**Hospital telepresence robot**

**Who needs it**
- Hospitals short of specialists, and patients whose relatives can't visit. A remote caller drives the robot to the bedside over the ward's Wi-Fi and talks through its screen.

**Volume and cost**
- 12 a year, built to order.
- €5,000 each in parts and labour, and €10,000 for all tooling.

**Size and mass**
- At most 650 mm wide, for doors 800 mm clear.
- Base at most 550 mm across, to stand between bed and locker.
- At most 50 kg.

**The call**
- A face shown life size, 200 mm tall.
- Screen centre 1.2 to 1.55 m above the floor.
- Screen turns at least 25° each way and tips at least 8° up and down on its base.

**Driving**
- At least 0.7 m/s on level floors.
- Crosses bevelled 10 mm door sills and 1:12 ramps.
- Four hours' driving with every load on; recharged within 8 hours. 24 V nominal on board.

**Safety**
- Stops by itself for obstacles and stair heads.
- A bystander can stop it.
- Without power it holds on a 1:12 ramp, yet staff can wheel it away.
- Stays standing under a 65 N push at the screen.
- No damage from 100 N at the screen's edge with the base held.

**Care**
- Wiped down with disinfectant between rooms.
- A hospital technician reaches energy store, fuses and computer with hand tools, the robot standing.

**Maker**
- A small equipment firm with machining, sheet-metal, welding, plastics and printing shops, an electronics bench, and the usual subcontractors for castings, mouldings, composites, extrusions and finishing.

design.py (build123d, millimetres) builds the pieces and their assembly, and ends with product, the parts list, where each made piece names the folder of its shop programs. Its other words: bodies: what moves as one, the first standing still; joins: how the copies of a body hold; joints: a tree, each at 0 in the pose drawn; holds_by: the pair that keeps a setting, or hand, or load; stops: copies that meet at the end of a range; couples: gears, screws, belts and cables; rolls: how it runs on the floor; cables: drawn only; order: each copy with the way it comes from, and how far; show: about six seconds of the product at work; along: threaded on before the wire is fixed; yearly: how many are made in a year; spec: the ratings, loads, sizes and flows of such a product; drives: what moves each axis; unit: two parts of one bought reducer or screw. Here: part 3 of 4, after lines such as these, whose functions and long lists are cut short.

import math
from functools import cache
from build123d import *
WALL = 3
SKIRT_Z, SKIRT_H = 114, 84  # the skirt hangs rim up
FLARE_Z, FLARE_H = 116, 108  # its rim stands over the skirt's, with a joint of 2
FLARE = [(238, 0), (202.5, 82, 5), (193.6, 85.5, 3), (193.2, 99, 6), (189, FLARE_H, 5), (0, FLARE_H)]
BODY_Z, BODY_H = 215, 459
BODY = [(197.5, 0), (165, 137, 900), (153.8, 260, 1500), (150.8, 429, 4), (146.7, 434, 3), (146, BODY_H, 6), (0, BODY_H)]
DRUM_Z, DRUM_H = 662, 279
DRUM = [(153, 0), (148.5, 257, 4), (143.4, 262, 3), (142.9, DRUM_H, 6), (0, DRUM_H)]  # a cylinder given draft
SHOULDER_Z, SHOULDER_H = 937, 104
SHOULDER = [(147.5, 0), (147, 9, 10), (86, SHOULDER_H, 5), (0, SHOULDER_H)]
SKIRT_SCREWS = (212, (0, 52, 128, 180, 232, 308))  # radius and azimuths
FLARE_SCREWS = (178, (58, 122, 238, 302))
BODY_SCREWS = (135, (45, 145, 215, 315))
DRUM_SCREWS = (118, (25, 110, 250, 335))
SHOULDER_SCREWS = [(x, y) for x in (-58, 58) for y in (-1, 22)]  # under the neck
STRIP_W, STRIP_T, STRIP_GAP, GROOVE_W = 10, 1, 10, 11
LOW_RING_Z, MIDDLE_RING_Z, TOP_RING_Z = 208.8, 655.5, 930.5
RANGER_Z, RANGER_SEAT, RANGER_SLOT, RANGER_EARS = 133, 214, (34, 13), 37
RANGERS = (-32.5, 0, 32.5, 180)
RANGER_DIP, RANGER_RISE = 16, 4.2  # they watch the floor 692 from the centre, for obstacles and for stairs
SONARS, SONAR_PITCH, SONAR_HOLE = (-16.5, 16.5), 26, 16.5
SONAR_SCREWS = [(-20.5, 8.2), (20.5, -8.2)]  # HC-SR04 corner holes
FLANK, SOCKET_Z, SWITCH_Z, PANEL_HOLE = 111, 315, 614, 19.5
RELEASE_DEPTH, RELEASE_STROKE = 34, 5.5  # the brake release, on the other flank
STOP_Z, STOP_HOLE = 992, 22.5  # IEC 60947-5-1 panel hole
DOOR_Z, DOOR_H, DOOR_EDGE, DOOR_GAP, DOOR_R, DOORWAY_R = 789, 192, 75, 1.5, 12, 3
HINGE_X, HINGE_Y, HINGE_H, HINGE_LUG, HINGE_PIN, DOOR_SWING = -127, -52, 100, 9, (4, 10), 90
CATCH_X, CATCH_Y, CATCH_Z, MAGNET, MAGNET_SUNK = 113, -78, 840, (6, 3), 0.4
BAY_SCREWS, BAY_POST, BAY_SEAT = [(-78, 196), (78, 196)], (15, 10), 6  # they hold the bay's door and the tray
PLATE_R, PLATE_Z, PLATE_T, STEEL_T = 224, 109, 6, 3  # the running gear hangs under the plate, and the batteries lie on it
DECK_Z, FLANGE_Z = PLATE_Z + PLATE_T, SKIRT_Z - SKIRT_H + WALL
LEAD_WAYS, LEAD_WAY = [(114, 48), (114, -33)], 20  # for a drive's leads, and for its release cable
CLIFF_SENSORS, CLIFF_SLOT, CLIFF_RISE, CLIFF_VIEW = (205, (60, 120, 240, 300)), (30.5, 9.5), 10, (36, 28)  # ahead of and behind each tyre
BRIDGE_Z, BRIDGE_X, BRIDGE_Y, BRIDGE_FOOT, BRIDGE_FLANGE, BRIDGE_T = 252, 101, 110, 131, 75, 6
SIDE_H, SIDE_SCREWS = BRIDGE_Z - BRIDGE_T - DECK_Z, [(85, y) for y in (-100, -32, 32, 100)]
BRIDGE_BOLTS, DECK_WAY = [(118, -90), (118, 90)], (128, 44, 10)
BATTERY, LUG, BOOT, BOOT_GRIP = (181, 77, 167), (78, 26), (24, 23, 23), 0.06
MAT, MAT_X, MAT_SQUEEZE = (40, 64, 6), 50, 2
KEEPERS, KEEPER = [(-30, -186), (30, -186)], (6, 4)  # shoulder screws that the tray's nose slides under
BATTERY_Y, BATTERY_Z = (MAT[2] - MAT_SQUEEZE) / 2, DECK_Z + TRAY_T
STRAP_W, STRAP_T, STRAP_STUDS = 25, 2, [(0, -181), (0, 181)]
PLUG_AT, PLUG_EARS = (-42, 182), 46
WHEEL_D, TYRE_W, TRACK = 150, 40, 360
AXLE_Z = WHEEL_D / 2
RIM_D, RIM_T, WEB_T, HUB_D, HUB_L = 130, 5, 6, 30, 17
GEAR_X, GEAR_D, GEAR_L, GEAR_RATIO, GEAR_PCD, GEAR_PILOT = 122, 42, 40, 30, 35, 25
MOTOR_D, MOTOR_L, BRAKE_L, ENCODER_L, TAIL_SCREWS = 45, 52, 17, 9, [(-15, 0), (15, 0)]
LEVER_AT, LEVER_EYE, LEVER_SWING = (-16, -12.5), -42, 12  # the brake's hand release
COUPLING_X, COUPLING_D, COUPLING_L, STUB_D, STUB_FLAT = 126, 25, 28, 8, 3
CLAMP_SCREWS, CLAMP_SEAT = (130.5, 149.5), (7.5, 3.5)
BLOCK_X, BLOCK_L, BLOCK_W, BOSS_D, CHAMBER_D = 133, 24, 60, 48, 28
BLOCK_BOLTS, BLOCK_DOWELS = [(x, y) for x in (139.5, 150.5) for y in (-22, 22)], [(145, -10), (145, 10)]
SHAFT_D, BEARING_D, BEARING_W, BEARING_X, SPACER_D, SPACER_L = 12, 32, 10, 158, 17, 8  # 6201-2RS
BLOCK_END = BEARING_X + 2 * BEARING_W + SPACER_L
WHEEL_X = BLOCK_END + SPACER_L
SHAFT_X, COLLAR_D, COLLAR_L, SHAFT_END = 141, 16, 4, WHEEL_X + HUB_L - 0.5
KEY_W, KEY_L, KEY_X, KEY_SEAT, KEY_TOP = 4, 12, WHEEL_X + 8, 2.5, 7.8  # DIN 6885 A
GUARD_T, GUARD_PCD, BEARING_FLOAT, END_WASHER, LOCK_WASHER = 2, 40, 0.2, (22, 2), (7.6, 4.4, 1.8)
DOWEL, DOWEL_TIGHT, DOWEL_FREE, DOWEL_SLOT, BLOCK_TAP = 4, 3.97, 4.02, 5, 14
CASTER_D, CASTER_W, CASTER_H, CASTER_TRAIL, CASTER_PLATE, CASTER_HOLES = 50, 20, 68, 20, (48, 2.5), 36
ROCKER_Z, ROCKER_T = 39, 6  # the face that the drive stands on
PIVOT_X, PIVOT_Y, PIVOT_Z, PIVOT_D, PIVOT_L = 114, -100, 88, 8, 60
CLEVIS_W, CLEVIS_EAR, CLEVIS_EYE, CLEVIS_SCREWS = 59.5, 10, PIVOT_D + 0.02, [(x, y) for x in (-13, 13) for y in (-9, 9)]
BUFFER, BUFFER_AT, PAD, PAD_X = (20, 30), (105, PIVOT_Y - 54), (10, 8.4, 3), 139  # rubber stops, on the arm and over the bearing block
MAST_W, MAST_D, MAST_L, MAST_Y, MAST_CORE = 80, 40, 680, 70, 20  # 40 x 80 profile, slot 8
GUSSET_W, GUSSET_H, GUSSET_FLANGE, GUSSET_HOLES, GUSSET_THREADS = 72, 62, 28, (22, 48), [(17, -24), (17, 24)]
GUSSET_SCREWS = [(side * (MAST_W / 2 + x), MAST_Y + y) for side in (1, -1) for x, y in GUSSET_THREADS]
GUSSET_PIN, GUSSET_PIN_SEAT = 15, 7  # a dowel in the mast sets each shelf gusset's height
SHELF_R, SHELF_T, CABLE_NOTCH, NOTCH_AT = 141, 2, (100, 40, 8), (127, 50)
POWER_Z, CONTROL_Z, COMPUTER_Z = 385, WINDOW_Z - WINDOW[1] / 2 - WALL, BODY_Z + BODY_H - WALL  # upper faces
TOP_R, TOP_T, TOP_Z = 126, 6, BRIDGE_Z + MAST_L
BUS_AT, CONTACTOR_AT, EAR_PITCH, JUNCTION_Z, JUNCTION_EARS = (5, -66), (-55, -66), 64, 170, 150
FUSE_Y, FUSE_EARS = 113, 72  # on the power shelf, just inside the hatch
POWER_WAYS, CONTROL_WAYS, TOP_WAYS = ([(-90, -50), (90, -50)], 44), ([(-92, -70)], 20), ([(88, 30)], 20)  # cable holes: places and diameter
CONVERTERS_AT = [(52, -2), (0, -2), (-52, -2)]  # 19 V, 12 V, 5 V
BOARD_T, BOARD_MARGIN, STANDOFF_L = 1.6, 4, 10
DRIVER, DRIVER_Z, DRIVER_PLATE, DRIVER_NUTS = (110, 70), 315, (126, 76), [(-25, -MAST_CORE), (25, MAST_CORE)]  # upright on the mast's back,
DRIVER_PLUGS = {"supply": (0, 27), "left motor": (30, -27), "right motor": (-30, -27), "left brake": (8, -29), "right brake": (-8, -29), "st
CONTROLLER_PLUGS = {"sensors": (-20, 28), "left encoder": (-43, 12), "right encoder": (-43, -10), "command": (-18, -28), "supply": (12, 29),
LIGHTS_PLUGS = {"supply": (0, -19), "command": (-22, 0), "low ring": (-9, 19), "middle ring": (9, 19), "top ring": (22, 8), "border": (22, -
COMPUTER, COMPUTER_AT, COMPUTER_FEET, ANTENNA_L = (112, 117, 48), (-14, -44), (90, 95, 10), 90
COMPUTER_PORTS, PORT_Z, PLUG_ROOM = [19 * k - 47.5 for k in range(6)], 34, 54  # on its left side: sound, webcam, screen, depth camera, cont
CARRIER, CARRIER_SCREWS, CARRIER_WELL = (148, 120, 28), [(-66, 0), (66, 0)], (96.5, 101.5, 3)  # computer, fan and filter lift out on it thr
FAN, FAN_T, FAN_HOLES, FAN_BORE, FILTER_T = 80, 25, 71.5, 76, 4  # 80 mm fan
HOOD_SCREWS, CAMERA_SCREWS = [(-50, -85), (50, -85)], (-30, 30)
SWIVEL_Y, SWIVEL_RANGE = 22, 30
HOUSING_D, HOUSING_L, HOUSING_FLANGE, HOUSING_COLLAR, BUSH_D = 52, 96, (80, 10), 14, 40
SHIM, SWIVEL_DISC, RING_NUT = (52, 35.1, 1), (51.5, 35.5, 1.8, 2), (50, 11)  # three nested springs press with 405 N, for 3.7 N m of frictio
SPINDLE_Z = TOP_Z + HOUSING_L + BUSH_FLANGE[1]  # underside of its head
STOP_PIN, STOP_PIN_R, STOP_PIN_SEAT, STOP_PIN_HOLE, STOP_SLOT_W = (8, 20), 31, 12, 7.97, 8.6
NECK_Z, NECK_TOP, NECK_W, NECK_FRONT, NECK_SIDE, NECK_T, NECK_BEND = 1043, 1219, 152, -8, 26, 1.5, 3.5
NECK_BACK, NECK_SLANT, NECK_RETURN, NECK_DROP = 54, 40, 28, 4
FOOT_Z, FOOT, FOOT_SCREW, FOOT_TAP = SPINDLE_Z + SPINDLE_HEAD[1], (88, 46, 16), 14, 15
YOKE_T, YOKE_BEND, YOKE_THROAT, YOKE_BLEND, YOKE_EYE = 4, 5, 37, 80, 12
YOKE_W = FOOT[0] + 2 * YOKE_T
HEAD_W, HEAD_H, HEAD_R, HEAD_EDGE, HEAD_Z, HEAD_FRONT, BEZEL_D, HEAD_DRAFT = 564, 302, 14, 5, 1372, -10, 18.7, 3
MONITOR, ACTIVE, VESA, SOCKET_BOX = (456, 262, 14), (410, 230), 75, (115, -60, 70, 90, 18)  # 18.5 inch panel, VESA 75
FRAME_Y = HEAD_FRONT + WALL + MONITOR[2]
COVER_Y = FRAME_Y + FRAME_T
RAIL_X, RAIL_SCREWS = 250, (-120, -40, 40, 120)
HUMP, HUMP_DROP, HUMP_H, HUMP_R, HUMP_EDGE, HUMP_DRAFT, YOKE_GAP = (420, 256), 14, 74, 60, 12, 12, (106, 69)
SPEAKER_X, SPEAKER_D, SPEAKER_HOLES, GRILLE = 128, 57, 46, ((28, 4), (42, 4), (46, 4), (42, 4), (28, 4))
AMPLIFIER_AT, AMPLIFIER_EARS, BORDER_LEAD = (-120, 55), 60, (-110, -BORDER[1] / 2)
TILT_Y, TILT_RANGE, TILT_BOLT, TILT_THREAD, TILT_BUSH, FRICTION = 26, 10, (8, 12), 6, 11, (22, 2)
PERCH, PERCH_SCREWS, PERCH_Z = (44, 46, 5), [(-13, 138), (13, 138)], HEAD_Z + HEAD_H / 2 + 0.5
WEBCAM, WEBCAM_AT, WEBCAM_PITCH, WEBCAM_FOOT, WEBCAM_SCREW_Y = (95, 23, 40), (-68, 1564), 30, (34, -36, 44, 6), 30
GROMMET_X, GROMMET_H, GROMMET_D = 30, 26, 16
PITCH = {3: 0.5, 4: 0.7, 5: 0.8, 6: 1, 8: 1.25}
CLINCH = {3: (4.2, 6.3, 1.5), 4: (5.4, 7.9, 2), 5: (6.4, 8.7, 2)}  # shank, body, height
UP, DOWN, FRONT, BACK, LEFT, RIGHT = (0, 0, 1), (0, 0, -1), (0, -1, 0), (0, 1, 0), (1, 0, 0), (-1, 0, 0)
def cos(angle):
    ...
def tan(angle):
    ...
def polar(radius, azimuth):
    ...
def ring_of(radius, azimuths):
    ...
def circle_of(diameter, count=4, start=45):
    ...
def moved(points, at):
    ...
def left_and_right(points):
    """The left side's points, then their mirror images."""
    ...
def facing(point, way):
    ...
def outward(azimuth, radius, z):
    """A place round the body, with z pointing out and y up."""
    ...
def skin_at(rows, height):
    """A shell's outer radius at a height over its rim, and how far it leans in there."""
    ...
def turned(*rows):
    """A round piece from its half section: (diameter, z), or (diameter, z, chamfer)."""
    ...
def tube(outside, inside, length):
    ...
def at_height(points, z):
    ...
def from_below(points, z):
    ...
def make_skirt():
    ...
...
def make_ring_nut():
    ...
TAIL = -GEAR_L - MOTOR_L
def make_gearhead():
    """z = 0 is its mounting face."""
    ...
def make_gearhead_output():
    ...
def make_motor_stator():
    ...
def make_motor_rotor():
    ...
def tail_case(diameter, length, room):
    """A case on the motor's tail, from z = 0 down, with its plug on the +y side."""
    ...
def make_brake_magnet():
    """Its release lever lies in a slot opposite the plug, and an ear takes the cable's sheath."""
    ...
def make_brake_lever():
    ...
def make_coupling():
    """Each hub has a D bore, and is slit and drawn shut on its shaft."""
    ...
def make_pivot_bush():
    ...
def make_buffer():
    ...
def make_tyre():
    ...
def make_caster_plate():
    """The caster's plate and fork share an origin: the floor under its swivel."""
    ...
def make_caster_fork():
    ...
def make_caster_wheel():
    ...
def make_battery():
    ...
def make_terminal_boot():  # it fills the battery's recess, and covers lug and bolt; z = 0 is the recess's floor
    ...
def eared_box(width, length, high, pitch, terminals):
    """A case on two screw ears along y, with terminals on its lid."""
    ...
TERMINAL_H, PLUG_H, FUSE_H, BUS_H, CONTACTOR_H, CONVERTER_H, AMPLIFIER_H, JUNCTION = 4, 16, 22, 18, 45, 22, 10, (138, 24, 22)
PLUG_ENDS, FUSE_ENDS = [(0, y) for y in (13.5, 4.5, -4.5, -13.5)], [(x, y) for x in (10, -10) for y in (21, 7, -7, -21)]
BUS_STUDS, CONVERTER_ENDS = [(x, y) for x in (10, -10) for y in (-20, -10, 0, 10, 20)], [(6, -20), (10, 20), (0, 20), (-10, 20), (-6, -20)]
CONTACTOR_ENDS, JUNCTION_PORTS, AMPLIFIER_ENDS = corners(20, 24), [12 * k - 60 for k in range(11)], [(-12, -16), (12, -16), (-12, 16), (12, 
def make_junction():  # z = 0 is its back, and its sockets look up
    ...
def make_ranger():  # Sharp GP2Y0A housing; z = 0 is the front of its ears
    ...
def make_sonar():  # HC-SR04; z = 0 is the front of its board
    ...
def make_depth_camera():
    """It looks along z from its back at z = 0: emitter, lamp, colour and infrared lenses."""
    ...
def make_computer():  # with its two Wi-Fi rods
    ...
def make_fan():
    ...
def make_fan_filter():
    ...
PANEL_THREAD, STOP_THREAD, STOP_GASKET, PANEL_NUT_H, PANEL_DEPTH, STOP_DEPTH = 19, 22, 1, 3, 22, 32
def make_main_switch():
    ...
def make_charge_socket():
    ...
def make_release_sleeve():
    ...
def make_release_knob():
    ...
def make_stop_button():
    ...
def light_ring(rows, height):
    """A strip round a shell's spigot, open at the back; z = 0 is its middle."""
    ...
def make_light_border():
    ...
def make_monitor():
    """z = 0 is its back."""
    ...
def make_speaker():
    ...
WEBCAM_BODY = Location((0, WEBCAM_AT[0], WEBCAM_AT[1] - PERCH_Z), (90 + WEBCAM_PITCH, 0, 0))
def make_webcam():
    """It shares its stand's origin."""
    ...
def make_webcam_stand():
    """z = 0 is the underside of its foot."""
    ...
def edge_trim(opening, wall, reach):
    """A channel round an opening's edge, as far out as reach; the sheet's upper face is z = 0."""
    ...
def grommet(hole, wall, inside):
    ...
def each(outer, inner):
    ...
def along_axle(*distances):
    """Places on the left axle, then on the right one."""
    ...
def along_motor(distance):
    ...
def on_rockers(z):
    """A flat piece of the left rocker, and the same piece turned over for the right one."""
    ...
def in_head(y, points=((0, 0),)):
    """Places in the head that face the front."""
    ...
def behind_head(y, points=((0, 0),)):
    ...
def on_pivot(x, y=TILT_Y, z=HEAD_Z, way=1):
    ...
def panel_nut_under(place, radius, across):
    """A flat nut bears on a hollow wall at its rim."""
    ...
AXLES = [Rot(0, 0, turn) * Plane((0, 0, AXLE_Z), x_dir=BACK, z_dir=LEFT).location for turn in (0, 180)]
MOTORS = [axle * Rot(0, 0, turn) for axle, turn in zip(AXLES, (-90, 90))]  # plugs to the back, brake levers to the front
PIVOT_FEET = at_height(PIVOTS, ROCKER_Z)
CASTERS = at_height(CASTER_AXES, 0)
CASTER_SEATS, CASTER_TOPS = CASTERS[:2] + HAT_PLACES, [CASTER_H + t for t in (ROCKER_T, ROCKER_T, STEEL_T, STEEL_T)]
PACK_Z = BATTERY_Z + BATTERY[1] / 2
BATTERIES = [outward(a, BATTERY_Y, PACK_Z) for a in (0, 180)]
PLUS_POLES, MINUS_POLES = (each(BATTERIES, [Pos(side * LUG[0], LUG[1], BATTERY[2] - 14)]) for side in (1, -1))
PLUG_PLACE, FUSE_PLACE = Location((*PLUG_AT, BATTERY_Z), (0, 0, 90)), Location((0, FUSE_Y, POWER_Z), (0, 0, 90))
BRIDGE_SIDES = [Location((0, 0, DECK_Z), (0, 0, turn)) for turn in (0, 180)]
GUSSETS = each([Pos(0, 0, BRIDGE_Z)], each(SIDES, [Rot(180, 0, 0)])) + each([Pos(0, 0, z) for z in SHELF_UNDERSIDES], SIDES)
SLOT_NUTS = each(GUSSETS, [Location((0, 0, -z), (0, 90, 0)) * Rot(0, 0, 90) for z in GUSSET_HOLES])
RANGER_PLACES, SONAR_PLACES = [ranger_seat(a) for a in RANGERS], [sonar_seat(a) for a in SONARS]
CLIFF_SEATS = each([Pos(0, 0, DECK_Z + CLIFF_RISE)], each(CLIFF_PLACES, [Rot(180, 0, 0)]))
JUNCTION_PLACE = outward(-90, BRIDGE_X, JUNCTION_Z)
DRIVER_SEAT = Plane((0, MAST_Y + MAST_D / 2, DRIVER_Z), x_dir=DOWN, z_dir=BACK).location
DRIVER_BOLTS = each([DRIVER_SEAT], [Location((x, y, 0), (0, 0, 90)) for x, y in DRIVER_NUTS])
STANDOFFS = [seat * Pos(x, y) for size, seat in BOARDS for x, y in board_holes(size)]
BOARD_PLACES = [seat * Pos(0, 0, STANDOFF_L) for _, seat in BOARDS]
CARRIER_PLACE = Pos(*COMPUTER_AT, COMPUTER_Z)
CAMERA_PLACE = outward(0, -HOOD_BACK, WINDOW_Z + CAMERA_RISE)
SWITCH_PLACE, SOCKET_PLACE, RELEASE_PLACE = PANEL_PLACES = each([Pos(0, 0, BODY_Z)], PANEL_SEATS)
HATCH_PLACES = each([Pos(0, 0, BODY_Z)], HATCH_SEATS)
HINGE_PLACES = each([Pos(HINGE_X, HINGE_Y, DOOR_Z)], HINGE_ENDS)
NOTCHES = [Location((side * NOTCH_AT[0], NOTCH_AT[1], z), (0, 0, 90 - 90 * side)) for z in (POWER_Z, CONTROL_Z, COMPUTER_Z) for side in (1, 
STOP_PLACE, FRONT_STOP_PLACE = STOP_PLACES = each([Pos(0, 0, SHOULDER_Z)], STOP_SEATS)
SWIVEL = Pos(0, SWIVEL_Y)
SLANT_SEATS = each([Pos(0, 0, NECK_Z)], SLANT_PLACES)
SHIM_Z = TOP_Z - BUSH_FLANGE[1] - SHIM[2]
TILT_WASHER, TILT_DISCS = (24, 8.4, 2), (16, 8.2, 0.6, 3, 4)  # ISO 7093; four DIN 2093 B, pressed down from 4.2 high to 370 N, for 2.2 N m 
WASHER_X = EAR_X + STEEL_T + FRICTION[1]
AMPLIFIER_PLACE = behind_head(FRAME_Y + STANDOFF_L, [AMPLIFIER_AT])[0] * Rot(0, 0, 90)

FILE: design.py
GROMMET_SEAT = behind_head(COVER_Y)[0] * GROMMET_PLACE

if __name__ == "__main__":
    assembly = Compound(children=[
        Pos(0, 0, PLATE_Z) * make_base_plate(),  # Base plate-1
        *each(on_rockers(ROCKER_Z - ROCKER_T), [make_drive_plate()]),  # Drive plate
        *each(at_height(left_and_right(BLOCK_DOWELS), ROCKER_Z - ROCKER_T), [dowel(DOWEL, 12)]),  # Block dowel
        *each(along_axle(BLOCK_X), [make_bearing_block()]),  # Bearing block
        *each(from_below(left_and_right(BLOCK_BOLTS), ROCKER_Z - ROCKER_T), [button_screw(6, 16)]),  # Block bolt
        *each(along_axle(BEARING_X, BLOCK_END - BEARING_W), [turned((19, 0), (BEARING_D, 0, 0.3), (BEARING_D, BEARING_W, 0.3), (19, BEARING_W))]),  # Bearing outer ring
        *each(along_axle(BEARING_X, BLOCK_END - BEARING_W), [tube(18.4, SHAFT_D, BEARING_W)]),  # Bearing inner ring
        *each(along_axle(BEARING_X + BEARING_W, BLOCK_END), [make_shaft_spacer()]),  # Shaft spacer
        *each(along_axle(BLOCK_END), [make_hair_guard()]),  # Hair guard
        *each(each(AXLES, at_height(GUARD_SCREWS, BLOCK_END + GUARD_T)), [button_screw(3, 8)]),  # Guard screw
        *each(along_axle(SHAFT_X), [make_wheel_shaft()]),  # Wheel shaft
        *each(each(AXLES, [Plane((0, SHAFT_D / 2 - KEY_SEAT, KEY_X), x_dir=UP, z_dir=BACK).location]), [make_key()]),  # Wheel key
        *each(each(AXLES, [Location((0, 0, WHEEL_X), (0, 0, 90))]), [make_wheel()]),  # Wheel
        *each(along_axle((TRACK - TYRE_W) / 2), [make_tyre()]),  # Tyre
        *each(along_axle(WHEEL_X + HUB_L), [make_end_washer()]),  # End washer
        *each(along_axle(WHEEL_X + HUB_L + END_WASHER[1]), [tube(*LOCK_WASHER)]),  # End lock washer
        *each(along_axle(WHEEL_X + HUB_L + END_WASHER[1] + LOCK_WASHER[2]), [cap_screw(4, 12)]),  # End screw
        *each(along_axle(COUPLING_X), [make_coupling()]),  # Coupling
        *each(each(AXLES, [facing((*CLAMP_SEAT, x), BACK) for x in CLAMP_SCREWS]), [cap_screw(3, 10)]),  # Clamp screw
        *each(along_axle(GEAR_X), [make_motor_bracket()]),  # Motor bracket
        *each(at_height(left_and_right(MOUNT_SCREWS), ROCKER_Z + STEEL_T), [cap_screw(5, 8)]),  # Motor bracket screw
        *each(along_axle(GEAR_X), [make_gearhead()]),  # Gearhead
        *each(along_axle(GEAR_X), [make_gearhead_output()]),  # Gearhead output
        *each(along_motor(GEAR_X), [make_motor_stator()]),  # Motor stator
        *each(along_motor(GEAR_X), [make_motor_rotor()]),  # Motor rotor
        *each(each(AXLES, at_height(circle_of(GEAR_PCD), GEAR_X + STEEL_T)), [cap_screw(4, 10)]),  # Gearhead screw
        *each(along_motor(GEAR_X + TAIL), [make_brake_magnet()]),  # Brake magnet
        *each(along_motor(GEAR_X + TAIL), [make_brake_lever()]),  # Brake lever
        *each(along_axle(GEAR_X + TAIL - 5.8), [tube(24, 5, 4.6)]),  # Brake disc
        *each(along_motor(GEAR_X + TAIL - BRAKE_L), [tail_case(38, ENCODER_L, 5)]),  # Encoder
        *each(along_axle(GEAR_X + TAIL - BRAKE_L - 5.5), [tube(20, 5, 4)]),  # Encoder magnet
        *each(each(MOTORS, from_below(TAIL_SCREWS, GEAR_X + TAIL - BRAKE_L - ENCODER_L)), [button_screw(3, 30)]),  # Tail screw
        *each(PIVOT_FEET, [make_pivot_block()]),  # Pivot block
        *each(from_below(left_and_right(ROCKER_BOLTS), ROCKER_Z - ROCKER_T), [button_screw(6, 16)]),  # Pivot block bolt
        *each(each(PIVOT_FEET, PIVOT_ENDS), [make_pivot_bush()]),  # Pivot bush
        *each(at_height(PIVOTS, PLATE_Z), [make_pivot_clevis()]),  # Pivot clevis
        *each(from_below(PIVOT_SCREWS, PLATE_Z - STEEL_T), [button_screw(5, 8)]),  # Clevis screw
        *each(on_pivot(PIVOT_X - CLEVIS_W / 2, PIVOT_Y, PIVOT_Z, -1), [shoulder_screw(PIVOT_D, PIVOT_L)]),  # Pivot bolt
        *each(on_pivot(PIVOT_X - CLEVIS_W / 2 + PIVOT_L, PIVOT_Y, PIVOT_Z), [lock_nut(6)]),  # Pivot nut
        *each(on_rockers(CASTER_H), [make_caster_arm()]),  # Caster arm
        *each(from_below(left_and_right(ARM_SCREWS), CASTER_H), [button_screw(6, 16)]),  # Arm bolt
        *each(at_height(left_and_right([BUFFER_AT]), CASTER_H + ROCKER_T), [make_buffer()]),  # Buffer
        *each(at_height(left_and_right([(PAD_X, 0)]), PLATE_Z), [turned((0, 0), (0, -PAD[2]), (PAD[1], -PAD[2]), (PAD[0], 0))]),  # Stop pad
        *each(each(HAT_PLACES, from_below([(0, 0)], PLATE_Z)), [make_caster_bracket()]),  # Caster bracket
        *each(from_below(REAR_SCREWS, PLATE_Z - STEEL_T), [button_screw(5, 8)]),  # Caster bracket screw
        *each(CASTER_SEATS, [make_caster_plate()]),  # Caster plate
        *each(CASTERS, [make_caster_fork()]),  # Caster fork
        *each(each(CASTERS, [facing((0, CASTER_TRAIL, CASTER_D / 2), LEFT)]), [make_caster_wheel()]),  # Caster wheel
        *each(each(CASTER_SEATS, from_below(CASTER_SCREWS, CASTER_H - CASTER_PLATE[1])), [button_screw(5, 16)]),  # Caster screw
        *each([seat * p for seat, z in zip(CASTER_SEATS, CASTER_TOPS) for p in at_height(CASTER_SCREWS, z)], [lock_nut(5)]),  # Caster nut
        *each(at_height(left_and_right(LEAD_WAYS), DECK_Z), [grommet(LEAD_WAY, PLATE_T, 14)]),  # Base plate grommet
        *each(at_height(ring_of(*SKIRT_SCREWS), FLANGE_Z), [make_skirt_hanger()]),  # Skirt hanger
        *each(at_height(ring_of(*SKIRT_SCREWS), DECK_Z), [countersunk_screw(5, 16)]),  # Hanger screw
        *each(CLIFF_SEATS, [make_ranger()]),  # Cliff sensor
        *each(at_height(CLIFF_SCREWS, DECK_Z), [tube(6, 3.2, CLIFF_RISE)]),  # Cliff sensor spacer
        *each(at_height(CLIFF_SCREWS, DECK_Z + CLIFF_RISE + 1.5), [button_screw(3, 16)]),  # Cliff sensor screw
        *each(at_height(ring_of(*FLARE_SCREWS), DECK_Z), [make_flare_pillar()]),  # Flare pillar
        *each(from_below(ring_of(*FLARE_SCREWS), PLATE_Z), [button_screw(5, 16)]),  # Flare pillar screw
        *each(at_height(KEEPERS, DECK_Z + KEEPER[1]), [shoulder_screw(*KEEPER)]),  # Tray keeper
        Pos(0, 0, DECK_Z) * make_battery_tray(),  # Battery tray-1
        *each(at_height(STRAP_STUDS, DECK_Z), [clinch_stud(4, 10)]),  # Strap stud
        *each(BATTERIES, [make_battery()]),  # Battery
        *each([outward(0, -MAT[2] / 2, PACK_Z) * Pos(side * MAT_X, 0) for side in (-1, 1)], [make_battery_mat()]),  # Battery mat
        *each(PLUS_POLES, [make_terminal_boot()]),  # Terminal fuse
        *each(MINUS_POLES, [make_terminal_boot()]),  # Terminal boot
        Pos(0, 0, BATTERY_Z) * make_battery_strap(),  # Battery strap-1
        *each(at_height(STRAP_STUDS, BATTERY_Z + STRAP_T), [lock_nut(4)]),  # Strap nut
        PLUG_PLACE * eared_box(24, 36, PLUG_H, PLUG_EARS, PLUG_ENDS),  # Battery plug-1
        *each(at_height(PLUG_STUDS, DECK_Z), [clinch_stud(3, 10)]),  # Plug stud
        *each(at_height(PLUG_STUDS, BATTERY_Z + 3), [lock_nut(3)]),  # Plug nut
        Pos(0, 0, FLARE_Z) * make_battery_door(),  # Battery door-1
        *each(at_height(BAY_SCREWS, BATTERY_Z + BAY_SEAT), [cap_screw(5, 16)]),  # Tray screw
        *each(BRIDGE_SIDES, [make_bridge_side()]),  # Bridge side
        *each(each(BRIDGE_SIDES, from_below(SIDE_SCREWS, SIDE_H - STEEL_T)), [clinch_nut(5)]),  # Bridge nut
        Pos(0, 0, BRIDGE_Z) * make_bridge_deck(),  # Bridge deck-1
        *each(from_below(GUSSET_SCREWS, BRIDGE_Z - BRIDGE_T) + at_height(mirrored(SIDE_SCREWS), BRIDGE_Z), [button_screw(5, 12)]),  # Deck screw
        Pos(0, 0, BRIDGE_Z) * edge_trim(DECK_WAY, BRIDGE_T, DECK_WAY[0]),  # Deck trim-1
        *each(at_height(mirrored(BRIDGE_BOLTS), DECK_Z + STEEL_T), [cap_screw(6, 8)]),  # Bridge bolt
        Pos(*BUS_AT, BRIDGE_Z) * eared_box(36, 52, BUS_H, EAR_PITCH, BUS_STUDS),  # Bus bar-1
        Pos(*CONTACTOR_AT, BRIDGE_Z) * eared_box(42, 44, CONTACTOR_H, EAR_PITCH, CONTACTOR_ENDS),  # Contactor-1
        *each(at_height(SWITCHGEAR_SCREWS, BRIDGE_Z + 3), [button_screw(3, 8)]),  # Switchgear screw
        JUNCTION_PLACE * make_junction(),  # Sensor junction-1
        *each([JUNCTION_PLACE * Pos(side * JUNCTION_EARS / 2, 0, 3) for side in (-1, 1)], [button_screw(3, 6)]),  # Junction screw
        Pos(0, MAST_Y, BRIDGE_Z) * make_mast(),  # Mast-1
        *each(from_below(MAST_BOLTS, BRIDGE_Z - BRIDGE_T) + at_height(MAST_BOLTS, TOP_Z + TOP_T), [cap_screw(8, 20)]),  # Mast bolt
        *each(GUSSETS, [make_gusset()]),  # Gusset
        *each(each(GUSSETS, from_below(GUSSET_THREADS, -STEEL_T)), [clinch_nut(5)]),  # Gusset nut
        *each(each([Pos(0, MAST_Y, BRIDGE_Z)], PIN_HOLES), [Pos(0, 0, -GUSSET_PIN_SEAT) * dowel(DOWEL, 12)]),  # Gusset dowel
        *each(SLOT_NUTS + DRIVER_BOLTS, [make_slot_nut()]),  # Slot nut
        DRIVER_SEAT * make_driver_plate(),  # Driver plate-1
        *each(each(DRIVER_BOLTS, [Pos(0, 0, SHELF_T)]), [button_screw(6, 12)]),  # Driver plate screw
        *each(each(SLOT_NUTS, [Pos(0, 0, STEEL_T)]), [button_screw(6, 12)]),  # Gusset screw
        *each([p for z in (POWER_Z, CONTROL_Z, COMPUTER_Z) for p in at_height(GUSSET_SCREWS, z)], [button_screw(5, 8)]),  # Shelf screw
        Pos(0, 0, POWER_Z) * make_power_shelf(),  # Power shelf-1
        Pos(0, 0, CONTROL_Z) * make_control_shelf(),  # Control shelf-1
        Pos(0, 0, COMPUTER_Z) * make_computer_shelf(),  # Computer shelf-1
        *each(NOTCHES[:4], [edge_trim(CABLE_NOTCH, SHELF_T, -9)]),  # Shelf trim
        *each(NOTCHES[4:], [edge_trim(CABLE_NOTCH, SHELF_T, -24)]),  # Short shelf trim
        *each(at_height(POWER_WAYS[0], POWER_Z), [grommet(POWER_WAYS[1], SHELF_T, 36)]),  # Power shelf grommet
        *each(at_height(CONTROL_WAYS[0], CONTROL_Z), [grommet(CONTROL_WAYS[1], SHELF_T, 13)]),  # Control shelf grommet
        *each(at_height(TOP_WAYS[0], TOP_Z + TOP_T), [grommet(TOP_WAYS[1], TOP_T, 13)]),  # Top plate grommet
        *each(STANDOFFS + behind_head(FRAME_Y, AMPLIFIER_SCREWS), [tube(CLINCH[3][0], 3, STANDOFF_L)]),  # Standoff
        BOARD_PLACES[0] * make_motor_driver(),  # Motor driver-1
        BOARD_PLACES[1] * make_controller(),  # Controller-1
        BOARD_PLACES[2] * make_light_driver(),  # Light driver-1
        *each(each(STANDOFFS, [Pos(0, 0, STANDOFF_L + BOARD_T)]), [button_screw(3, 6)]),  # Board screw
        Pos(*CONVERTERS_AT[0], POWER_Z) * eared_box(43, 54, CONVERTER_H, EAR_PITCH, CONVERTER_ENDS),  # Computer converter-1
        Pos(*CONVERTERS_AT[1], POWER_Z) * eared_box(43, 54, CONVERTER_H, EAR_PITCH, CONVERTER_ENDS),  # Screen converter-1
        Pos(*CONVERTERS_AT[2], POWER_Z) * eared_box(32, 54, CONVERTER_H, EAR_PITCH, CONVERTER_ENDS),  # Logic converter-1
        *each(at_height(CONVERTER_SCREWS, POWER_Z + 3), [button_screw(3, 8)]),  # Converter screw
        *each(from_below(CONVERTER_SCREWS, POWER_Z - SHELF_T), [clinch_nut(3)]),  # Converter nut
        FUSE_PLACE * eared_box(32, 56, FUSE_H, FUSE_EARS, FUSE_ENDS),  # Fuse holder-1
        *each(at_height(FUSE_SCREWS, POWER_Z + 3), [button_screw(3, 8)]),  # Fuse holder screw
        *each(from_below(FUSE_SCREWS, POWER_Z - SHELF_T), [clinch_nut(3)]),  # Fuse holder nut
        Pos(0, 0, CONTROL_Z) * make_camera_hood(),  # Camera hood-1
        *each(at_height(HOOD_SCREWS, CONTROL_Z + WALL), [button_screw(3, 8)]),  # Hood screw
        *each(from_below(HOOD_SCREWS, CONTROL_Z - SHELF_T), [clinch_nut(3)]),  # Hood nut
        CAMERA_PLACE * make_depth_camera(),  # Depth camera-1
        *each(each([CAMERA_PLACE], from_below([(x, 0) for x in CAMERA_SCREWS], -WALL)), [button_screw(3, 8)]),  # Camera screw
        *each(from_below(ring_of(*BODY_SCREWS) + moved(CARRIER_SCREWS, COMPUTER_AT), COMPUTER_Z - SHELF_T), [clinch_nut(4)]),  # Shelf nut
        CARRIER_PLACE * make_computer_carrier(),  # Computer carrier-1
        *each(each([CARRIER_PLACE], at_height(CARRIER_SCREWS, SHELF_T)), [button_screw(4, 8)]),  # Carrier screw
        *each(each([CARRIER_PLACE], at_height(FAN_SCREWS, SHELF_T)), [clinch_nut(4)]),  # Fan nut
        CARRIER_PLACE * Pos(0, 0, -FAN_T) * make_fan(),  # Fan-1
        CARRIER_PLACE * Pos(0, 0, -FAN_T - FILTER_T) * make_fan_filter(),  # Fan filter-1
        *each(each([CARRIER_PLACE], from_below(FAN_SCREWS, -FAN_T - FILTER_T)), [button_screw(4, 35)]),  # Fan screw
        CARRIER_PLACE * Pos(0, 0, SHELF_T) * make_computer(),  # Computer-1
        *each(each([CARRIER_PLACE], from_below(COMPUTER_SCREWS, 0)), [button_screw(3, 8)]),  # Computer screw
        Pos(0, 0, TOP_Z) * make_top_plate(),  # Top plate-1
        *each(at_height(GUSSET_SCREWS, TOP_Z + TOP_T), [countersunk_screw(5, 12)]),  # Top plate screw
        *each(at_height(SHOULDER_SCREWS, TOP_Z + TOP_T), [make_shoulder_pillar()]),  # Shoulder pillar
        *each(from_below(SHOULDER_SCREWS, TOP_Z), [button_screw(5, 16)]),  # Shoulder pillar screw
        SWIVEL * Pos(0, 0, TOP_Z) * make_swivel_housing(),  # Swivel housing-1
        *each(from_below(SWIVEL_SCREWS, TOP_Z), [cap_screw(5, 16)]),  # Housing screw
        *each([SWIVEL * Pos(0, 0, TOP_Z + HOUSING_L), SWIVEL * Location((0, 0, TOP_Z), (180, 0, 0))], [make_swivel_bush()]),  # Swivel bush
        SWIVEL * Pos(0, 0, SPINDLE_Z) * make_swivel_spindle(),  # Swivel spindle-1
        SWIVEL * Pos(0, -STOP_PIN_R, TOP_Z + HOUSING_L - STOP_PIN_SEAT) * dowel(*STOP_PIN),  # Swivel stop pin-1
        SWIVEL * Pos(0, 0, SHIM_Z) * tube(*SHIM),  # Thrust washer-1
        SWIVEL * Location((0, 0, SHIM_Z), (180, 0, 0)) * disc_spring(*SWIVEL_DISC),  # Swivel disc spring-1
        SWIVEL * Pos(0, 0, SHIM_Z - SWIVEL_DISC[3] - RING_NUT[1]) * make_ring_nut(),  # Ring nut-1
        Location((0, 0, SKIRT_Z), (180, 0, 0)) * make_skirt(),  # Skirt-1
        *each(from_below(ring_of(*SKIRT_SCREWS), FLANGE_Z - WALL), [button_screw(5, 12)]),  # Skirt screw
        Pos(0, 0, FLARE_Z) * make_flare(),  # Flare-1
        *each(at_height(ring_of(*FLARE_SCREWS), FLARE_Z + FLARE_H), [button_screw(5, 12)]),  # Flare screw
        *each(RANGER_PLACES, [make_ranger_holder()]),  # Ranger holder
        *each(RANGER_PLACES, [make_ranger()]),  # Ranger
        *each(each(RANGER_PLACES, from_below([(-RANGER_EARS / 2, 0), (RANGER_EARS / 2, 0)], -1.5)), [tapping_screw(2.9, 9.5)]),  # Ranger screw
        *each(SONAR_PLACES, [make_sonar_holder()]),  # Sonar holder
        *each(SONAR_PLACES, [make_sonar()]),  # Sonar
        *each(each(SONAR_PLACES, from_below(SONAR_SCREWS, -BOARD_T)), [tapping_screw(2.2, 6.5)]),  # Sonar screw

        Pos(0, 0, LOW_RING_Z) * light_ring(FLARE, LOW_RING_Z - FLARE_Z),  # Low light ring-1
        Pos(0, 0, BODY_Z) * make_lower_body(),  # Lower body-1
        *each(at_height(ring_of(*BODY_SCREWS), BODY_Z + BODY_H), [button_screw(4, 12)]),  # Lower body screw
        *each(HATCH_PLACES[:2], [make_upper_hatch_lug()]),  # Upper hatch lug
        *each(HATCH_PLACES[2:], [make_lower_hatch_lug()]),  # Lower hatch lug
        *each(each(HATCH_PLACES, [Pos(0, 0, -WALL - 0.3)]), [insert(3, 4)]),  # Hatch insert
        Pos(0, 0, BODY_Z) * make_hatch(),  # Hatch-1
        *each(HATCH_PLACES, [countersunk_screw(3, 8)]),  # Hatch screw
        SWITCH_PLACE * make_main_switch(),  # Main switch-1
        SOCKET_PLACE * make_charge_socket(),  # Charge socket-1
        RELEASE_PLACE * make_release_sleeve(),  # Release sleeve-1
        RELEASE_PLACE * make_release_knob(),  # Release knob-1
        *each([panel_nut_under(p, skin_at(BODY, z - BODY_Z)[0], 25) for p, (z, _) in zip(PANEL_PLACES, PANEL_PARTS)], [tube(25, PANEL_THREAD, PANEL_NUT_H)]),  # Panel nut
        Pos(0, 0, MIDDLE_RING_Z) * light_ring(BODY, MIDDLE_RING_Z - BODY_Z),  # Middle light ring-1
        Pos(0, 0, DRUM_Z) * make_drum(),  # Drum-1
        *each(at_height(ring_of(*DRUM_SCREWS), DRUM_Z + DRUM_H), [button_screw(4, 12)]),  # Drum screw
        Pos(0, 0, TOP_RING_Z) * light_ring(DRUM, TOP_RING_Z - DRUM_Z),  # Top light ring-1
        Pos(0, 0, DRUM_Z) * make_door(),  # Door-1
        Pos(HINGE_X, HINGE_Y, DOOR_Z) * make_hinge_bracket(),  # Hinge bracket-1
        Pos(HINGE_X, HINGE_Y, DOOR_Z) * make_hinge_arm(),  # Hinge arm-1
        *each(HINGE_PLACES, [insert(3, 6)]),  # Hinge insert
        *each(each(HINGE_PLACES, [Pos(0, 0, HINGE_PIN[1])]), [shoulder_screw(*HINGE_PIN)]),  # Hinge pin
        Pos(CATCH_X, CATCH_Y, CATCH_Z) * make_catch_block(),  # Catch block-1
        Pos(CATCH_X, CATCH_Y, CATCH_Z) * make_door_block(),  # Door block-1
        *each([facing((CATCH_X, CATCH_Y, CATCH_Z), way) * Pos(0, 0, MAGNET_SUNK) for way in (BACK, FRONT)], [turned((0, 0), (MAGNET[0], 0, 0.2), (*MAGNET, 0.2), (0, MAGNET[1]))]),  # Magnet
        Pos(0, 0, SHOULDER_Z) * make_shoulder(),  # Shoulder-1
        *each(at_height(SHOULDER_SCREWS, SHOULDER_Z + SHOULDER_H), [countersunk_screw(3, 10)]),  # Shoulder screw
        *each(STOP_PLACES, [tube(29, STOP_THREAD, STOP_GASKET)]),  # Stop button gasket
        *each(each(STOP_PLACES, [Pos(0, 0, STOP_GASKET)]), [make_stop_button()]),  # Stop button
        *each([panel_nut_under(p, skin_at(SHOULDER, STOP_Z - SHOULDER_Z)[0] / cos(skin_at(SHOULDER, STOP_Z - SHOULDER_Z)[1]), 28) for p in STOP_PLACES], [tube(28, STOP_THREAD, 5)]),  # Stop button nut
        SWIVEL * Pos(0, 0, FOOT_Z) * make_neck_foot(),  # Neck foot-1
        *each(each([SWIVEL], at_height(SPINDLE_SCREWS, FOOT_Z + FOOT[2])), [cap_screw(5, 25)]),  # Neck foot screw
        Pos(0, 0, FOOT_Z) * make_yoke(),  # Yoke-1
        *each([facing((side * YOKE_W / 2, SWIVEL_Y + y, FOOT_Z + FOOT[2] / 2), (side, 0, 0)) for side in (1, -1) for y in (-FOOT_SCREW, FOOT_SCREW)], [button_screw(6, 16)]),  # Yoke screw
        Pos(0, 0, NECK_Z) * make_neck_front(),  # Neck front-1
        *each(each(SLANT_SEATS, from_below([(0, 0)], -NECK_T)), [clinch_nut(3)]),  # Neck nut
        Pos(0, 0, NECK_TOP - NECK_DROP) * make_neck_cap(),  # Neck cap-1
        Pos(0, 0, NECK_Z) * make_neck_back(),  # Neck back-1
        *each(each(SLANT_SEATS, [Pos(0, 0, NECK_T)]) + [facing((x, NECK_BACK + NECK_T, z), BACK) for x, z in BACK_SCREWS], [button_screw(3, 6)]),  # Neck screw
        Pos(0, COVER_Y, HEAD_Z) * make_head_bracket(),  # Head bracket-1
        *each(on_pivot(EAR_X, way=-1), [make_tilt_bush()]),  # Tilt bush
        *each(on_pivot(EAR_X + STEEL_T), [make_friction_washer()]),  # Friction washer
        *each(on_pivot(WASHER_X), [tube(*TILT_WASHER)]),  # Tilt washer
        *each(on_pivot(WASHER_X + TILT_WASHER[2]), [spring_stack(*TILT_DISCS)]),  # Tilt disc spring
        *each(on_pivot(YOKE_W / 2 + TILT_BOLT[1]), [shoulder_screw(*TILT_BOLT)]),  # Tilt bolt
        *each(on_pivot(YOKE_W / 2 - YOKE_T, way=-1), [lock_nut(TILT_THREAD)]),  # Tilt nut
        *each(on_pivot(YOKE_W / 2, TILT_STOP_Y, TILT_STOP_Z), [cap_screw(4, 10)]),  # Tilt stop
        *each(on_pivot(YOKE_W / 2 - YOKE_T, TILT_STOP_Y, TILT_STOP_Z, -1), [lock_nut(4)]),  # Tilt stop nut
        in_head(FRAME_Y)[0] * make_head_frame(),  # Head frame-1
        *each(in_head(FRAME_Y, PERCH_SCREWS), [clinch_nut(4)]),  # Frame nut
        in_head(FRAME_Y)[0] * make_monitor(),  # Monitor-1
        *each(behind_head(COVER_Y + STEEL_T, VESA_SCREWS), [button_screw(4, 10)]),  # Monitor screw
        AMPLIFIER_PLACE * eared_box(36, 46, AMPLIFIER_H, AMPLIFIER_EARS, AMPLIFIER_ENDS),  # Amplifier-1
        *each(behind_head(FRAME_Y + STANDOFF_L + 3, AMPLIFIER_SCREWS), [button_screw(3, 8)]),  # Amplifier screw
        in_head(HEAD_FRONT + BEZEL_D)[0] * make_bezel(),  # Bezel-1
        *each(behind_head(HEAD_FRONT + WALL, [(RAIL_X, 0), (-RAIL_X, 0)]), [make_bezel_rail()]),  # Bezel rail
        *each(behind_head(FRAME_Y, COVER_SCREWS), [insert(4, 8)]),  # Rail insert
        in_head(HEAD_FRONT + STRIP_T)[0] * make_light_border(),  # Light border-1
        behind_head(COVER_Y)[0] * make_rear_cover(),  # Rear cover-1
        *each(behind_head(COVER_Y + WALL, COVER_SCREWS), [button_screw(4, 12)]),  # Cover screw
        *each(behind_head(COVER_Y + HUMP_H - WALL, [(side * SPEAKER_X, -HUMP_DROP) for side in (1, -1)]), [make_speaker()]),  # Speaker
        *each(behind_head(COVER_Y + HUMP_H, SPEAKER_SCREWS), [button_screw(3, 8)]),  # Speaker screw
        GROMMET_SEAT * grommet(GROMMET_D, WALL, 4),  # Cover grommet-1
        Pos(0, COVER_Y + WALL, PERCH_Z) * make_webcam_perch(),  # Webcam perch-1
        *each(behind_head(COVER_Y + WALL + 4, PERCH_SCREWS), [button_screw(4, 12)]),  # Perch screw
        Pos(0, 0, PERCH_Z) * make_webcam_stand(),  # Webcam stand-1
        Pos(0, 0, PERCH_Z) * make_webcam(),  # Webcam-1
        from_below([(0, WEBCAM_SCREW_Y)], PERCH_Z - PERCH[2])[0] * button_screw(6.35, 9.5),  # Webcam screw-1
    ])



def spot(place, x=0, y=0, z=0):
    return tuple((place * Pos(x, y, z)).position)


def cable(diameter, colour, *way, bend=3.5):
    """A cable through corners, each one rounded to so many diameters. A body's name hands the cable over to that body in the next bend, which stays free."""
    body, points, bodies = "base", [], []
    for item in way:
        if isinstance(item, str):
            body = item
        else:
            points.append(Vector(item))
            bodies.append(body)
    legs = [b - a for a, b in zip(points, points[1:])]
    through = [(bodies[0], points[0], legs[0])]
    for k, (a, b) in enumerate(zip(legs, legs[1:]), 1):
        radius = FREE_BEND if bodies[k] != bodies[k - 1] else bend * diameter
        back = min(radius * tan(a.get_angle(b) / 2), a.length * (0.49 if k > 1 else 0.95), b.length * (0.49 if k < len(legs) - 1 else 0.95))
        through += [(bodies[k - 1], points[k] - a.normalized() * back, a), (bodies[k], points[k] + b.normalized() * back, b)]
    through.append((bodies[-1], points[-1], legs[-1]))
    return {"d": diameter, "finish": f"{colour} plastic", "through": [[body, [round(v, 2) for v in point], [round(v, 3) for v in leg.normalized()]] for body, point, leg in through]}


def route(start, *steps):
    """From a terminal, by turns to a height and across to an (x, y); the last one may be a terminal again."""
    way = [start]
    for step in steps:
        way.append((*step[:2], way[-1][2]) if isinstance(step, tuple) else (*way[-1][:2], step))
    return way + [steps[-1]] * (isinstance(steps[-1], tuple) and len(steps[-1]) == 3)


def terminals(place, high, ends):
    return [spot(place, x, y, high + TERMINAL_H) for x, y in ends]


def plugs(place, table):
    return {name: spot(place, x, y, BOARD_T) for name, (x, y) in table.items()}


def into(place, x, depth, lead):
    """The last two corners of a cable that enters a panel part from behind."""
    return [spot(place, x, 0, -depth - lead), spot(place, x, 0, -depth)]


def to_computer(port):
    """The last two corners: a plug's length and a bend stand straight out from the port."""
    return [spot(CARRIER_PLACE, COMPUTER[0] / 2 + 4 + out, COMPUTER_PORTS[port], SHELF_T + PORT_Z) for out in (PLUG_ROOM, 0)]


def from_computer(port, height):
    corner, plug = to_computer(port)
    return [plug, *route(corner, height)]


def to_driver(name, side, rise=0):
    """Round the mast to a plug of the motor driver."""
    x, y, z = driver[name]
    return [(side * DRIVER_LANE[0], DRIVER_LANE[1], z + rise), (x, DRIVER_LANE[1], z + rise), (x, y, z + rise)]


def through_plate(side, way, shift=(0, 0)):
    """From the axle's height up through a grommet, and out round the sensor junction."""
    x, y = way[0] + shift[0], way[1] + shift[1]
    return ["base", (side * x, y, AXLE_Z), (side * x, y, DECK_Z + 13), (side * (x + 18), y, DECK_Z + 40)]


def drive_lead(k, plug, run, shift):
    """From a plug on a rocker to the base; the bend under the plate follows the rocker."""
    return [f"{WHEELS[k]} rocker", plug, (plug[0], run, AXLE_Z), *through_plate(1 - 2 * k, LEAD_WAYS[0], shift)]


def motor_lead(diameter, colour, k, plug, run, shift, name):
    way, end = drive_lead(k, plug, run, shift), to_driver(f"{WHEELS[k]} {name}", 1 - 2 * k)
    return cable(diameter, colour, *way, (*way[-1][:2], end[0][2]), *end)


def encoder_lead(k, *steps):
    way = drive_lead(k, encoders[k], 58, (2.5, 3))
    return cable(3.5, "grey", *way[:-1], *route(way[-1], *steps, controller[f"{WHEELS[k]} encoder"]))


def release_cable(k, lane, height):
    """A Bowden cable from a brake's lever to the release knob, in wide bends: aslant through its grommet, over the deck, and up a lane through the shelves."""
    side, (x, y) = 1 - 2 * k, LEAD_WAYS[1]
    eye, ahead = (spot(MOTORS[k], 0, LEVER_EYE, GEAR_X + TAIL + z) for z in (LEVER_AT[1] + 1.3, 5))
    way = [(side * (x - 13), y, AXLE_Z), *route((side * (x + 18), y, DECK_Z + 50), BRIDGE_Z + 10), *route((*lane, BRIDGE_Z + 48), height)]
    pull = cable(4, "black", f"{WHEELS[k]} rocker", eye, ahead, "base", *way, *into(RELEASE_PLACE, 6 * k - 3, RELEASE_DEPTH, 60), bend=CONDUIT_BEND)
    pull["through"][0][0], pull["through"][-1][0] = f"{WHEELS[k]} brake lever", "release"
    return pull


def up_the_neck(lane, x):
    """Through the spindle, where the cable twists, and up the yoke's channel."""
    a, b = polar(7, 72 * lane - 144)
    return [(a, b + SWIVEL_Y, TOP_Z - 70), "neck", (a, b + SWIVEL_Y, FOOT_Z + 45), (x, NECK_BACK - 11, FOOT_Z + 115)]


def sensor_lead(start, azimuth, port, height):
    """Up between the flare and the batteries, and round over them to the junction."""
    goal = -55 if azimuth < 90 else 235
    steps = round(abs(goal - azimuth) / 25)
    socket = spot(JUNCTION_PLACE, JUNCTION_PORTS[port], JUNCTION[1] / 2 + TERMINAL_H, JUNCTION[2] / 2)
    round_body = [polar(LOOM_R, azimuth + (goal - azimuth) * k / max(steps, 1)) for k in range(steps + 1)]
    return cable(3, "grey", *start[:-1], *route(start[-1], height, *round_body, socket))


WHEELS, FREE_BEND, CONDUIT_BEND, LOOM_R, RISER_R, DRIVER_LANE, PACK_LANE = ("left", "right"), 45, 10, 159, 184, (80, 128), (94, 152)
plus, minus = ([spot(pole, side * -8.5, -BOOT[1] / 2, BOOT[2] - 3.5) for pole in poles] for side, poles in ((1, PLUS_POLES), (-1, MINUS_POLES)))  # front battery, then rear
pack = terminals(PLUG_PLACE, PLUG_H, PLUG_ENDS)  # the pack's minus and plus, then the robot's
fuse = dict(zip(("drives", "switched", "battery", "charger", "5 V", "stop", "12 V", "19 V"), terminals(FUSE_PLACE, FUSE_H, FUSE_ENDS)))
bus = terminals(Pos(*BUS_AT, BRIDGE_Z), BUS_H, BUS_STUDS)  # all at 0 V
contactor = terminals(Pos(*CONTACTOR_AT, BRIDGE_Z), CONTACTOR_H, CONTACTOR_ENDS)
volts19, volts12, volts5 = (terminals(Pos(*at, POWER_Z), CONVERTER_H, CONVERTER_ENDS) for at in CONVERTERS_AT)
driver, controller, lights = (plugs(place, table) for place, table in zip(BOARD_PLACES, (DRIVER_PLUGS, CONTROLLER_PLUGS, LIGHTS_PLUGS)))
motors = [spot(motor, 0, MOTOR_D / 2 + 5, GEAR_X + TAIL + 8) for motor in MOTORS]
brakes = [spot(motor, 0, GEAR_D / 2 + 5, GEAR_X + TAIL - BRAKE_L / 2) for motor in MOTORS]
encoders = [spot(motor, 0, 24, GEAR_X + TAIL - BRAKE_L - ENCODER_L / 2) for motor in MOTORS]
interlock = [into(RELEASE_PLACE * Pos(0, y), 0, RELEASE_DEPTH, 13) for y in (-5, 5)]
fan = spot(CARRIER_PLACE, FAN / 2, 0, -FAN_T / 2)
amplifier = [spot(AMPLIFIER_PLACE, x, y, AMPLIFIER_H + TERMINAL_H) for x, y in AMPLIFIER_ENDS]
video, screen = (spot(in_head(FRAME_Y)[0], SOCKET_BOX[0] + x, SOCKET_BOX[1] + SOCKET_BOX[3] / 2 + 4, -11) for x in (-15, 15))
speakers = [(side * SPEAKER_X, COVER_Y + HUMP_H - WALL - 20, HEAD_Z - HUMP_DROP + 17) for side in (1, -1)]
rings = [(0, skin_at(rows, z - base)[0], z) for rows, base, z in ((FLARE, FLARE_Z, LOW_RING_Z), (BODY, BODY_Z, MIDDLE_RING_Z), (DRUM, DRUM_Z, TOP_RING_Z))]
border = (BORDER_LEAD[0], HEAD_FRONT + STRIP_T, HEAD_Z + BORDER_LEAD[1])
webcam = Pos(0, 0, PERCH_Z) * WEBCAM_BODY

# Rails
#   24 V (25.6 nominal), 20 A: two 12.8 V 30 Ah LiFePO4 batteries in series, each with its own protection board and a 20 A fuse on its plus pole; battery plug, main switch and fuse holder on 2.5 mm2; the bus bar is the 0 V return
#   24 V behind the fuse holder: drives 10 A, by the contactor to the motor driver on 1 mm2; 19 V and 12 V converters 5 A each; 5 V converter 2 A; stop loop 2 A
#   24 V, 5 A: the charge socket, on a fuse of its own ahead of the main switch; its third pin inhibits driving
#   19 V, 4.7 A: converter to the computer, which feeds the webcam, the depth camera and the amplifier by USB
#   12 V, 6 A: converter to the monitor, the fan and the light driver
#   5 V, 3 A: converter to the controller, which feeds encoders and rangers
# Loads and inputs
#   motors, 2.1 A rated and 4.2 A peak: a full bridge each on the motor driver, 2 x 1 mm2; brakes, 0.25 A: a third, small bridge behind a 1.5 A fuse on the same board
#   encoders: the controller's counter inputs; four rangers, two sonars and four cliff sensors: junction, then one loom to the controller
#   rangers and cliff sensors are analogue: the rangers have an ADC input each, and the cliff sensors share one through a multiplexer
#   stairs: the dipped middle ranger loses the floor about 450 ahead of the skirt, and a stop from full speed at half the grip takes 445 with its delay; the cliff sensors guard the tyres
#   back stop button: one contact drops the contactor; the other cuts the brake bridge and puts the motor bridges to sleep; the controller sees the driver's supply fall
#   front stop button: its two contacts, in series, feed the back one, so that it cuts both lines
#   brake release: its knob pulls both brakes off by cable, with no power, and its switch opens the stop loop meanwhile
#   light rings and border: three channels on the light driver; speakers: the amplifier
CABLES = [
    cable(3.5, "red", *route(plus[0], PACK_LANE[1], (PACK_LANE[0], plus[0][1]), (PACK_LANE[0], minus[1][1]), minus[1])),
    cable(3.5, "black", *route(minus[0], PACK_LANE[1], (-PACK_LANE[0], minus[0][1]), (-PACK_LANE[0], PLUG_AT[1]), pack[0])),
    cable(3.5, "red", *route(plus[1], PACK_LANE[1] + 5, pack[1])),
    cable(3.5, "black", *route(pack[2], 209, (-15, -8), 298, bus[9])),
    cable(3.5, "red", *route(pack[3], 214, (35, -10), 335, (106, 40), 436, (62, 113), fuse["battery"])),
    cable(2.5, "green", *route(bus[7], 290, (-SIDE_SCREWS[2][0], SIDE_SCREWS[2][1], BRIDGE_Z + 2.7))),  # chassis bond
    cable(3.5, "red", *route(fuse["battery"], 452, (62, 118), (98, 36), SWITCH_Z), spot(SWITCH_PLACE, -4, 0, -PANEL_DEPTH)),
    cable(3.5, "red", *route(fuse["switched"], 460, (62, 123), (95, 43), SWITCH_Z), spot(SWITCH_PLACE, 4, 0, -PANEL_DEPTH)),
    cable(3, "red", *route(fuse["charger"], 428, (70, 123), into(SOCKET_PLACE, -4, PANEL_DEPTH, 22)[0]), spot(SOCKET_PLACE, -4, 0, -PANEL_DEPTH)),
    cable(3, "black", *route(bus[4], 305, (90, 20)), *into(SOCKET_PLACE, 0, PANEL_DEPTH, 22)),
    cable(2, "yellow", *route(controller["guards"], 535, (112, 62), 305), spot(SOCKET_PLACE, 4, 0, -PANEL_DEPTH)),  # charger inhibit
    cable(3, "red", *route(fuse["drives"], 428, (-70, 123), (-120, 48), 335, contactor[2])),
    cable(3, "red", *route(contactor[3], DRIVER_Z + 2), *to_driver("supply", -1, 2)),
    cable(3, "black", *route(bus[8], DRIVER_Z - 2, (-60, -10)), *to_driver("supply", -1, -2)),
    cable(3, "black", *route(bus[6], 318, contactor[0])),
    cable(3, "red", *route(fuse["stop"], 436, (-62, 103), (-101, 47), 545), *interlock[0]),
    *(cable(3, colour, *start[:-1], *route(start[-1], *steps, gate, 958 + 6 * k, (55, 66)), *into(STOP_PLACE, 6 * k - 6, STOP_DEPTH, 16)) for k, colour, start, steps, gate in (
        (0, "grey", [contactor[1]], (343, (60, 10), (84, 52), 806), (88, 33.5)), (2, "blue", to_driver("stop", 1)[::-1], ((106, 54), 818), (91, 28)))),
    cable(3, "red", *interlock[1][:0:-1], *route(interlock[1][0], 770, (85, 28), 964, (85, -30)), *into(FRONT_STOP_PLACE, 6, STOP_DEPTH, 16)),
    cable(3, "red", *into(FRONT_STOP_PLACE, -6, STOP_DEPTH, 16)[::-1], (76, -22, 964), (76, 40, 964), (55, 66, 964), *into(STOP_PLACE, 0, STOP_DEPTH, 16)),
    cable(3, "red", *route(fuse["19 V"], 428, (64, 103), volts19[0])),
    cable(3, "red", *route(fuse["12 V"], 444, (56, 103), (56, 30), volts12[0])),
    cable(3, "red", *route(fuse["5 V"], 428, (-62, 103), volts5[0])),
    *(cable(3, "black", *route(stud, z, lane, z + 90, rail[4])) for stud, z, lane, rail in ((bus[2], 356, (90, -46), volts19), (bus[1], 362, (90, -56), volts12), (bus[5], 350, (-82, -50), volts5))),
    cable(4, "black", *route(volts19[1], 435, (84, 44), 745, to_computer(5)[0]), to_computer(5)[1]),
    cable(3, "black", *route(volts12[1], 428, (91, 52), 545, lights["supply"])),
    cable(2.5, "black", *route(volts12[3], 467, (91, 59), 600, (fan[0] + 20, fan[1]), fan[2]), fan),
    cable(3, "black", *route(volts5[2], 434, (-84, 60), 540, controller["supply"])),
    *(motor_lead(5, "black", k, plug, 45, (0, -3.5), "motor") for k, plug in enumerate(motors)),
    *(motor_lead(3, "blue", k, plug, 52, (-2.5, 3), "brake") for k, plug in enumerate(brakes)),
    encoder_lead(0, 294, (0, 15), (-92, 38), 529), encoder_lead(1, 292, (-100, 38), 537),
    release_cable(0, (-85, 46), 500), release_cable(1, (-93, 46), 480),
    cable(4, "grey", *to_driver("command", -1)[:0:-1], *route(to_driver("command", -1)[0], (-92, -40), 445, (-92, -70), 535, controller["command"])),
    cable(3, "grey", *route(controller["lights"], 530, lights["command"])),
    cable(7, "grey", *route(spot(JUNCTION_PLACE, JUNCTION_PORTS[0], JUNCTION[1] / 2 + TERMINAL_H, JUNCTION[2] / 2), 555, controller["sensors"])),
    *(sensor_lead([spot(place, z=-11), spot(place, z=(RISER_R - RANGER_SEAT) / cos(dip))], a, port, z)
      for place, a, dip, port, z in zip(RANGER_PLACES + SONAR_PLACES, RANGERS + SONARS, [RANGER_DIP] * 4 + [0] * 2, (9, 7, 5, 2, 8, 6), (203, 209, 215, 203, 206, 212))),
    *(sensor_lead(route(spot(place, z=-11), 152, polar(RISER_R, a)), a, port, z) for place, a, port, z in zip(CLIFF_SEATS, (48, 132, 228, -48), (4, 3, 1, 10), (218, 218, 206, 200))),
    cable(3.5, "black", *route(controller["serial"], 575, (84, 36), 752, to_computer(4)[0]), to_computer(4)[1]),
    cable(4, "black", spot(CAMERA_PLACE), *route(spot(CAMERA_PLACE, z=-28), 585, (91, 37), 759, to_computer(3)[0]), to_computer(3)[1]),
    cable(3, "white", rings[0], *route((0, 160, LOW_RING_Z), 300, (106, 64), 535, lights["low ring"])),
    cable(3, "white", rings[1], *route((0, 125, MIDDLE_RING_Z), 565, (85, 85), 540, lights["middle ring"])),
    cable(3, "white", rings[2], *route((0, 129, TOP_RING_Z), 800, (99, 64), 552, lights["top ring"])),
    cable(3, "white", *route(lights["border"], 560, (99, 56), 780, (30, 30)), (-4, 28, 815), *up_the_neck(0, -30), "head", (-30, 43, HEAD_Z + 45), (-82, 40, HEAD_Z + 45), (-82, 22, HEAD_Z - 50),
          (border[0], 20, HEAD_Z - 90), (border[0], 20, border[2]), border),
    cable(5, "black", *from_computer(2, 775), *up_the_neck(3, 15), "head", (15, 43, HEAD_Z + 68), (*video[:2], HEAD_Z + 68), video),
    cable(3.5, "black", *route(volts12[2], 436, (84, 62), 790, (24, 38)), (5, 28, 825), *up_the_neck(4, 30), "head", (30, 43, HEAD_Z + 82), (*screen[:2], HEAD_Z + 82), screen),
    cable(3.5, "black", *from_computer(0, 775), *up_the_neck(1, -15), "head", (-15, 43, amplifier[3][2]), (amplifier[3][0], 43, amplifier[3][2]), amplifier[3]),
    cable(3.5, "black", *from_computer(1, 775), *up_the_neck(2, 0), "head", (0, 43, HEAD_Z + 20), spot(GROMMET_SEAT, z=-40), spot(GROMMET_SEAT, z=30), (GROMMET_X, 28, 1548), "webcam", (GROMMET_X, 8, 1576),
          spot(webcam, GROMMET_X, 0, -WEBCAM[2] - 17), spot(webcam, GROMMET_X, 0, -WEBCAM[2])),
    *(cable(2, "red", "head", end, (end[0], speaker[1], end[2]), (*speaker[:2], HEAD_Z + 32), speaker) for end, speaker in zip((amplifier[2], amplifier[0]), speakers)),
]


# ---- The product

def made(material, finish, *names):
    return {name: {"folder": name.lower().replace(" ", "_"), "material": material, "finish": finish} for name in names}


def standard(size, *names):
    return {name: {"bought": size} for name in names}


def unit(name, finish, grams, *threads, **more):
    return {"bought": name, "finish": finish, "grams": grams, **({"threads": list(threads)} if threads else {}), **more}


def thread(size, start, end, male=False, pitch=None):
    return {"male": male, "d": size, "pitch": pitch or PITCH[size], "from": list(start), "to": list(end)}


def threads(size, points, start, end):
    return [thread(size, (x, y, start), (x, y, end)) for x, y in points]


def copies(name, count, group=0):
    """The names of so many copies, from the first, second or a later group of that many."""
    return [f"{name}-{group * count + k + 1}" for k in range(count)]


def put(names, way=UP, travel=40):
    return {"put": [names] if isinstance(names, str) else names, "from": [round(v, 4) for v in way], "travel": travel}


def first(*names):
    return {"put": list(names)}


def wound(name):
    return {"put": [name], "in_place": "wound"}


def group(name, steps, way, travel):
    return [{"group": name, "steps": steps}, put(f"@{name}", way, travel)]


def normal(place, sign=1):
    return tuple(Plane(place).z_dir * sign)
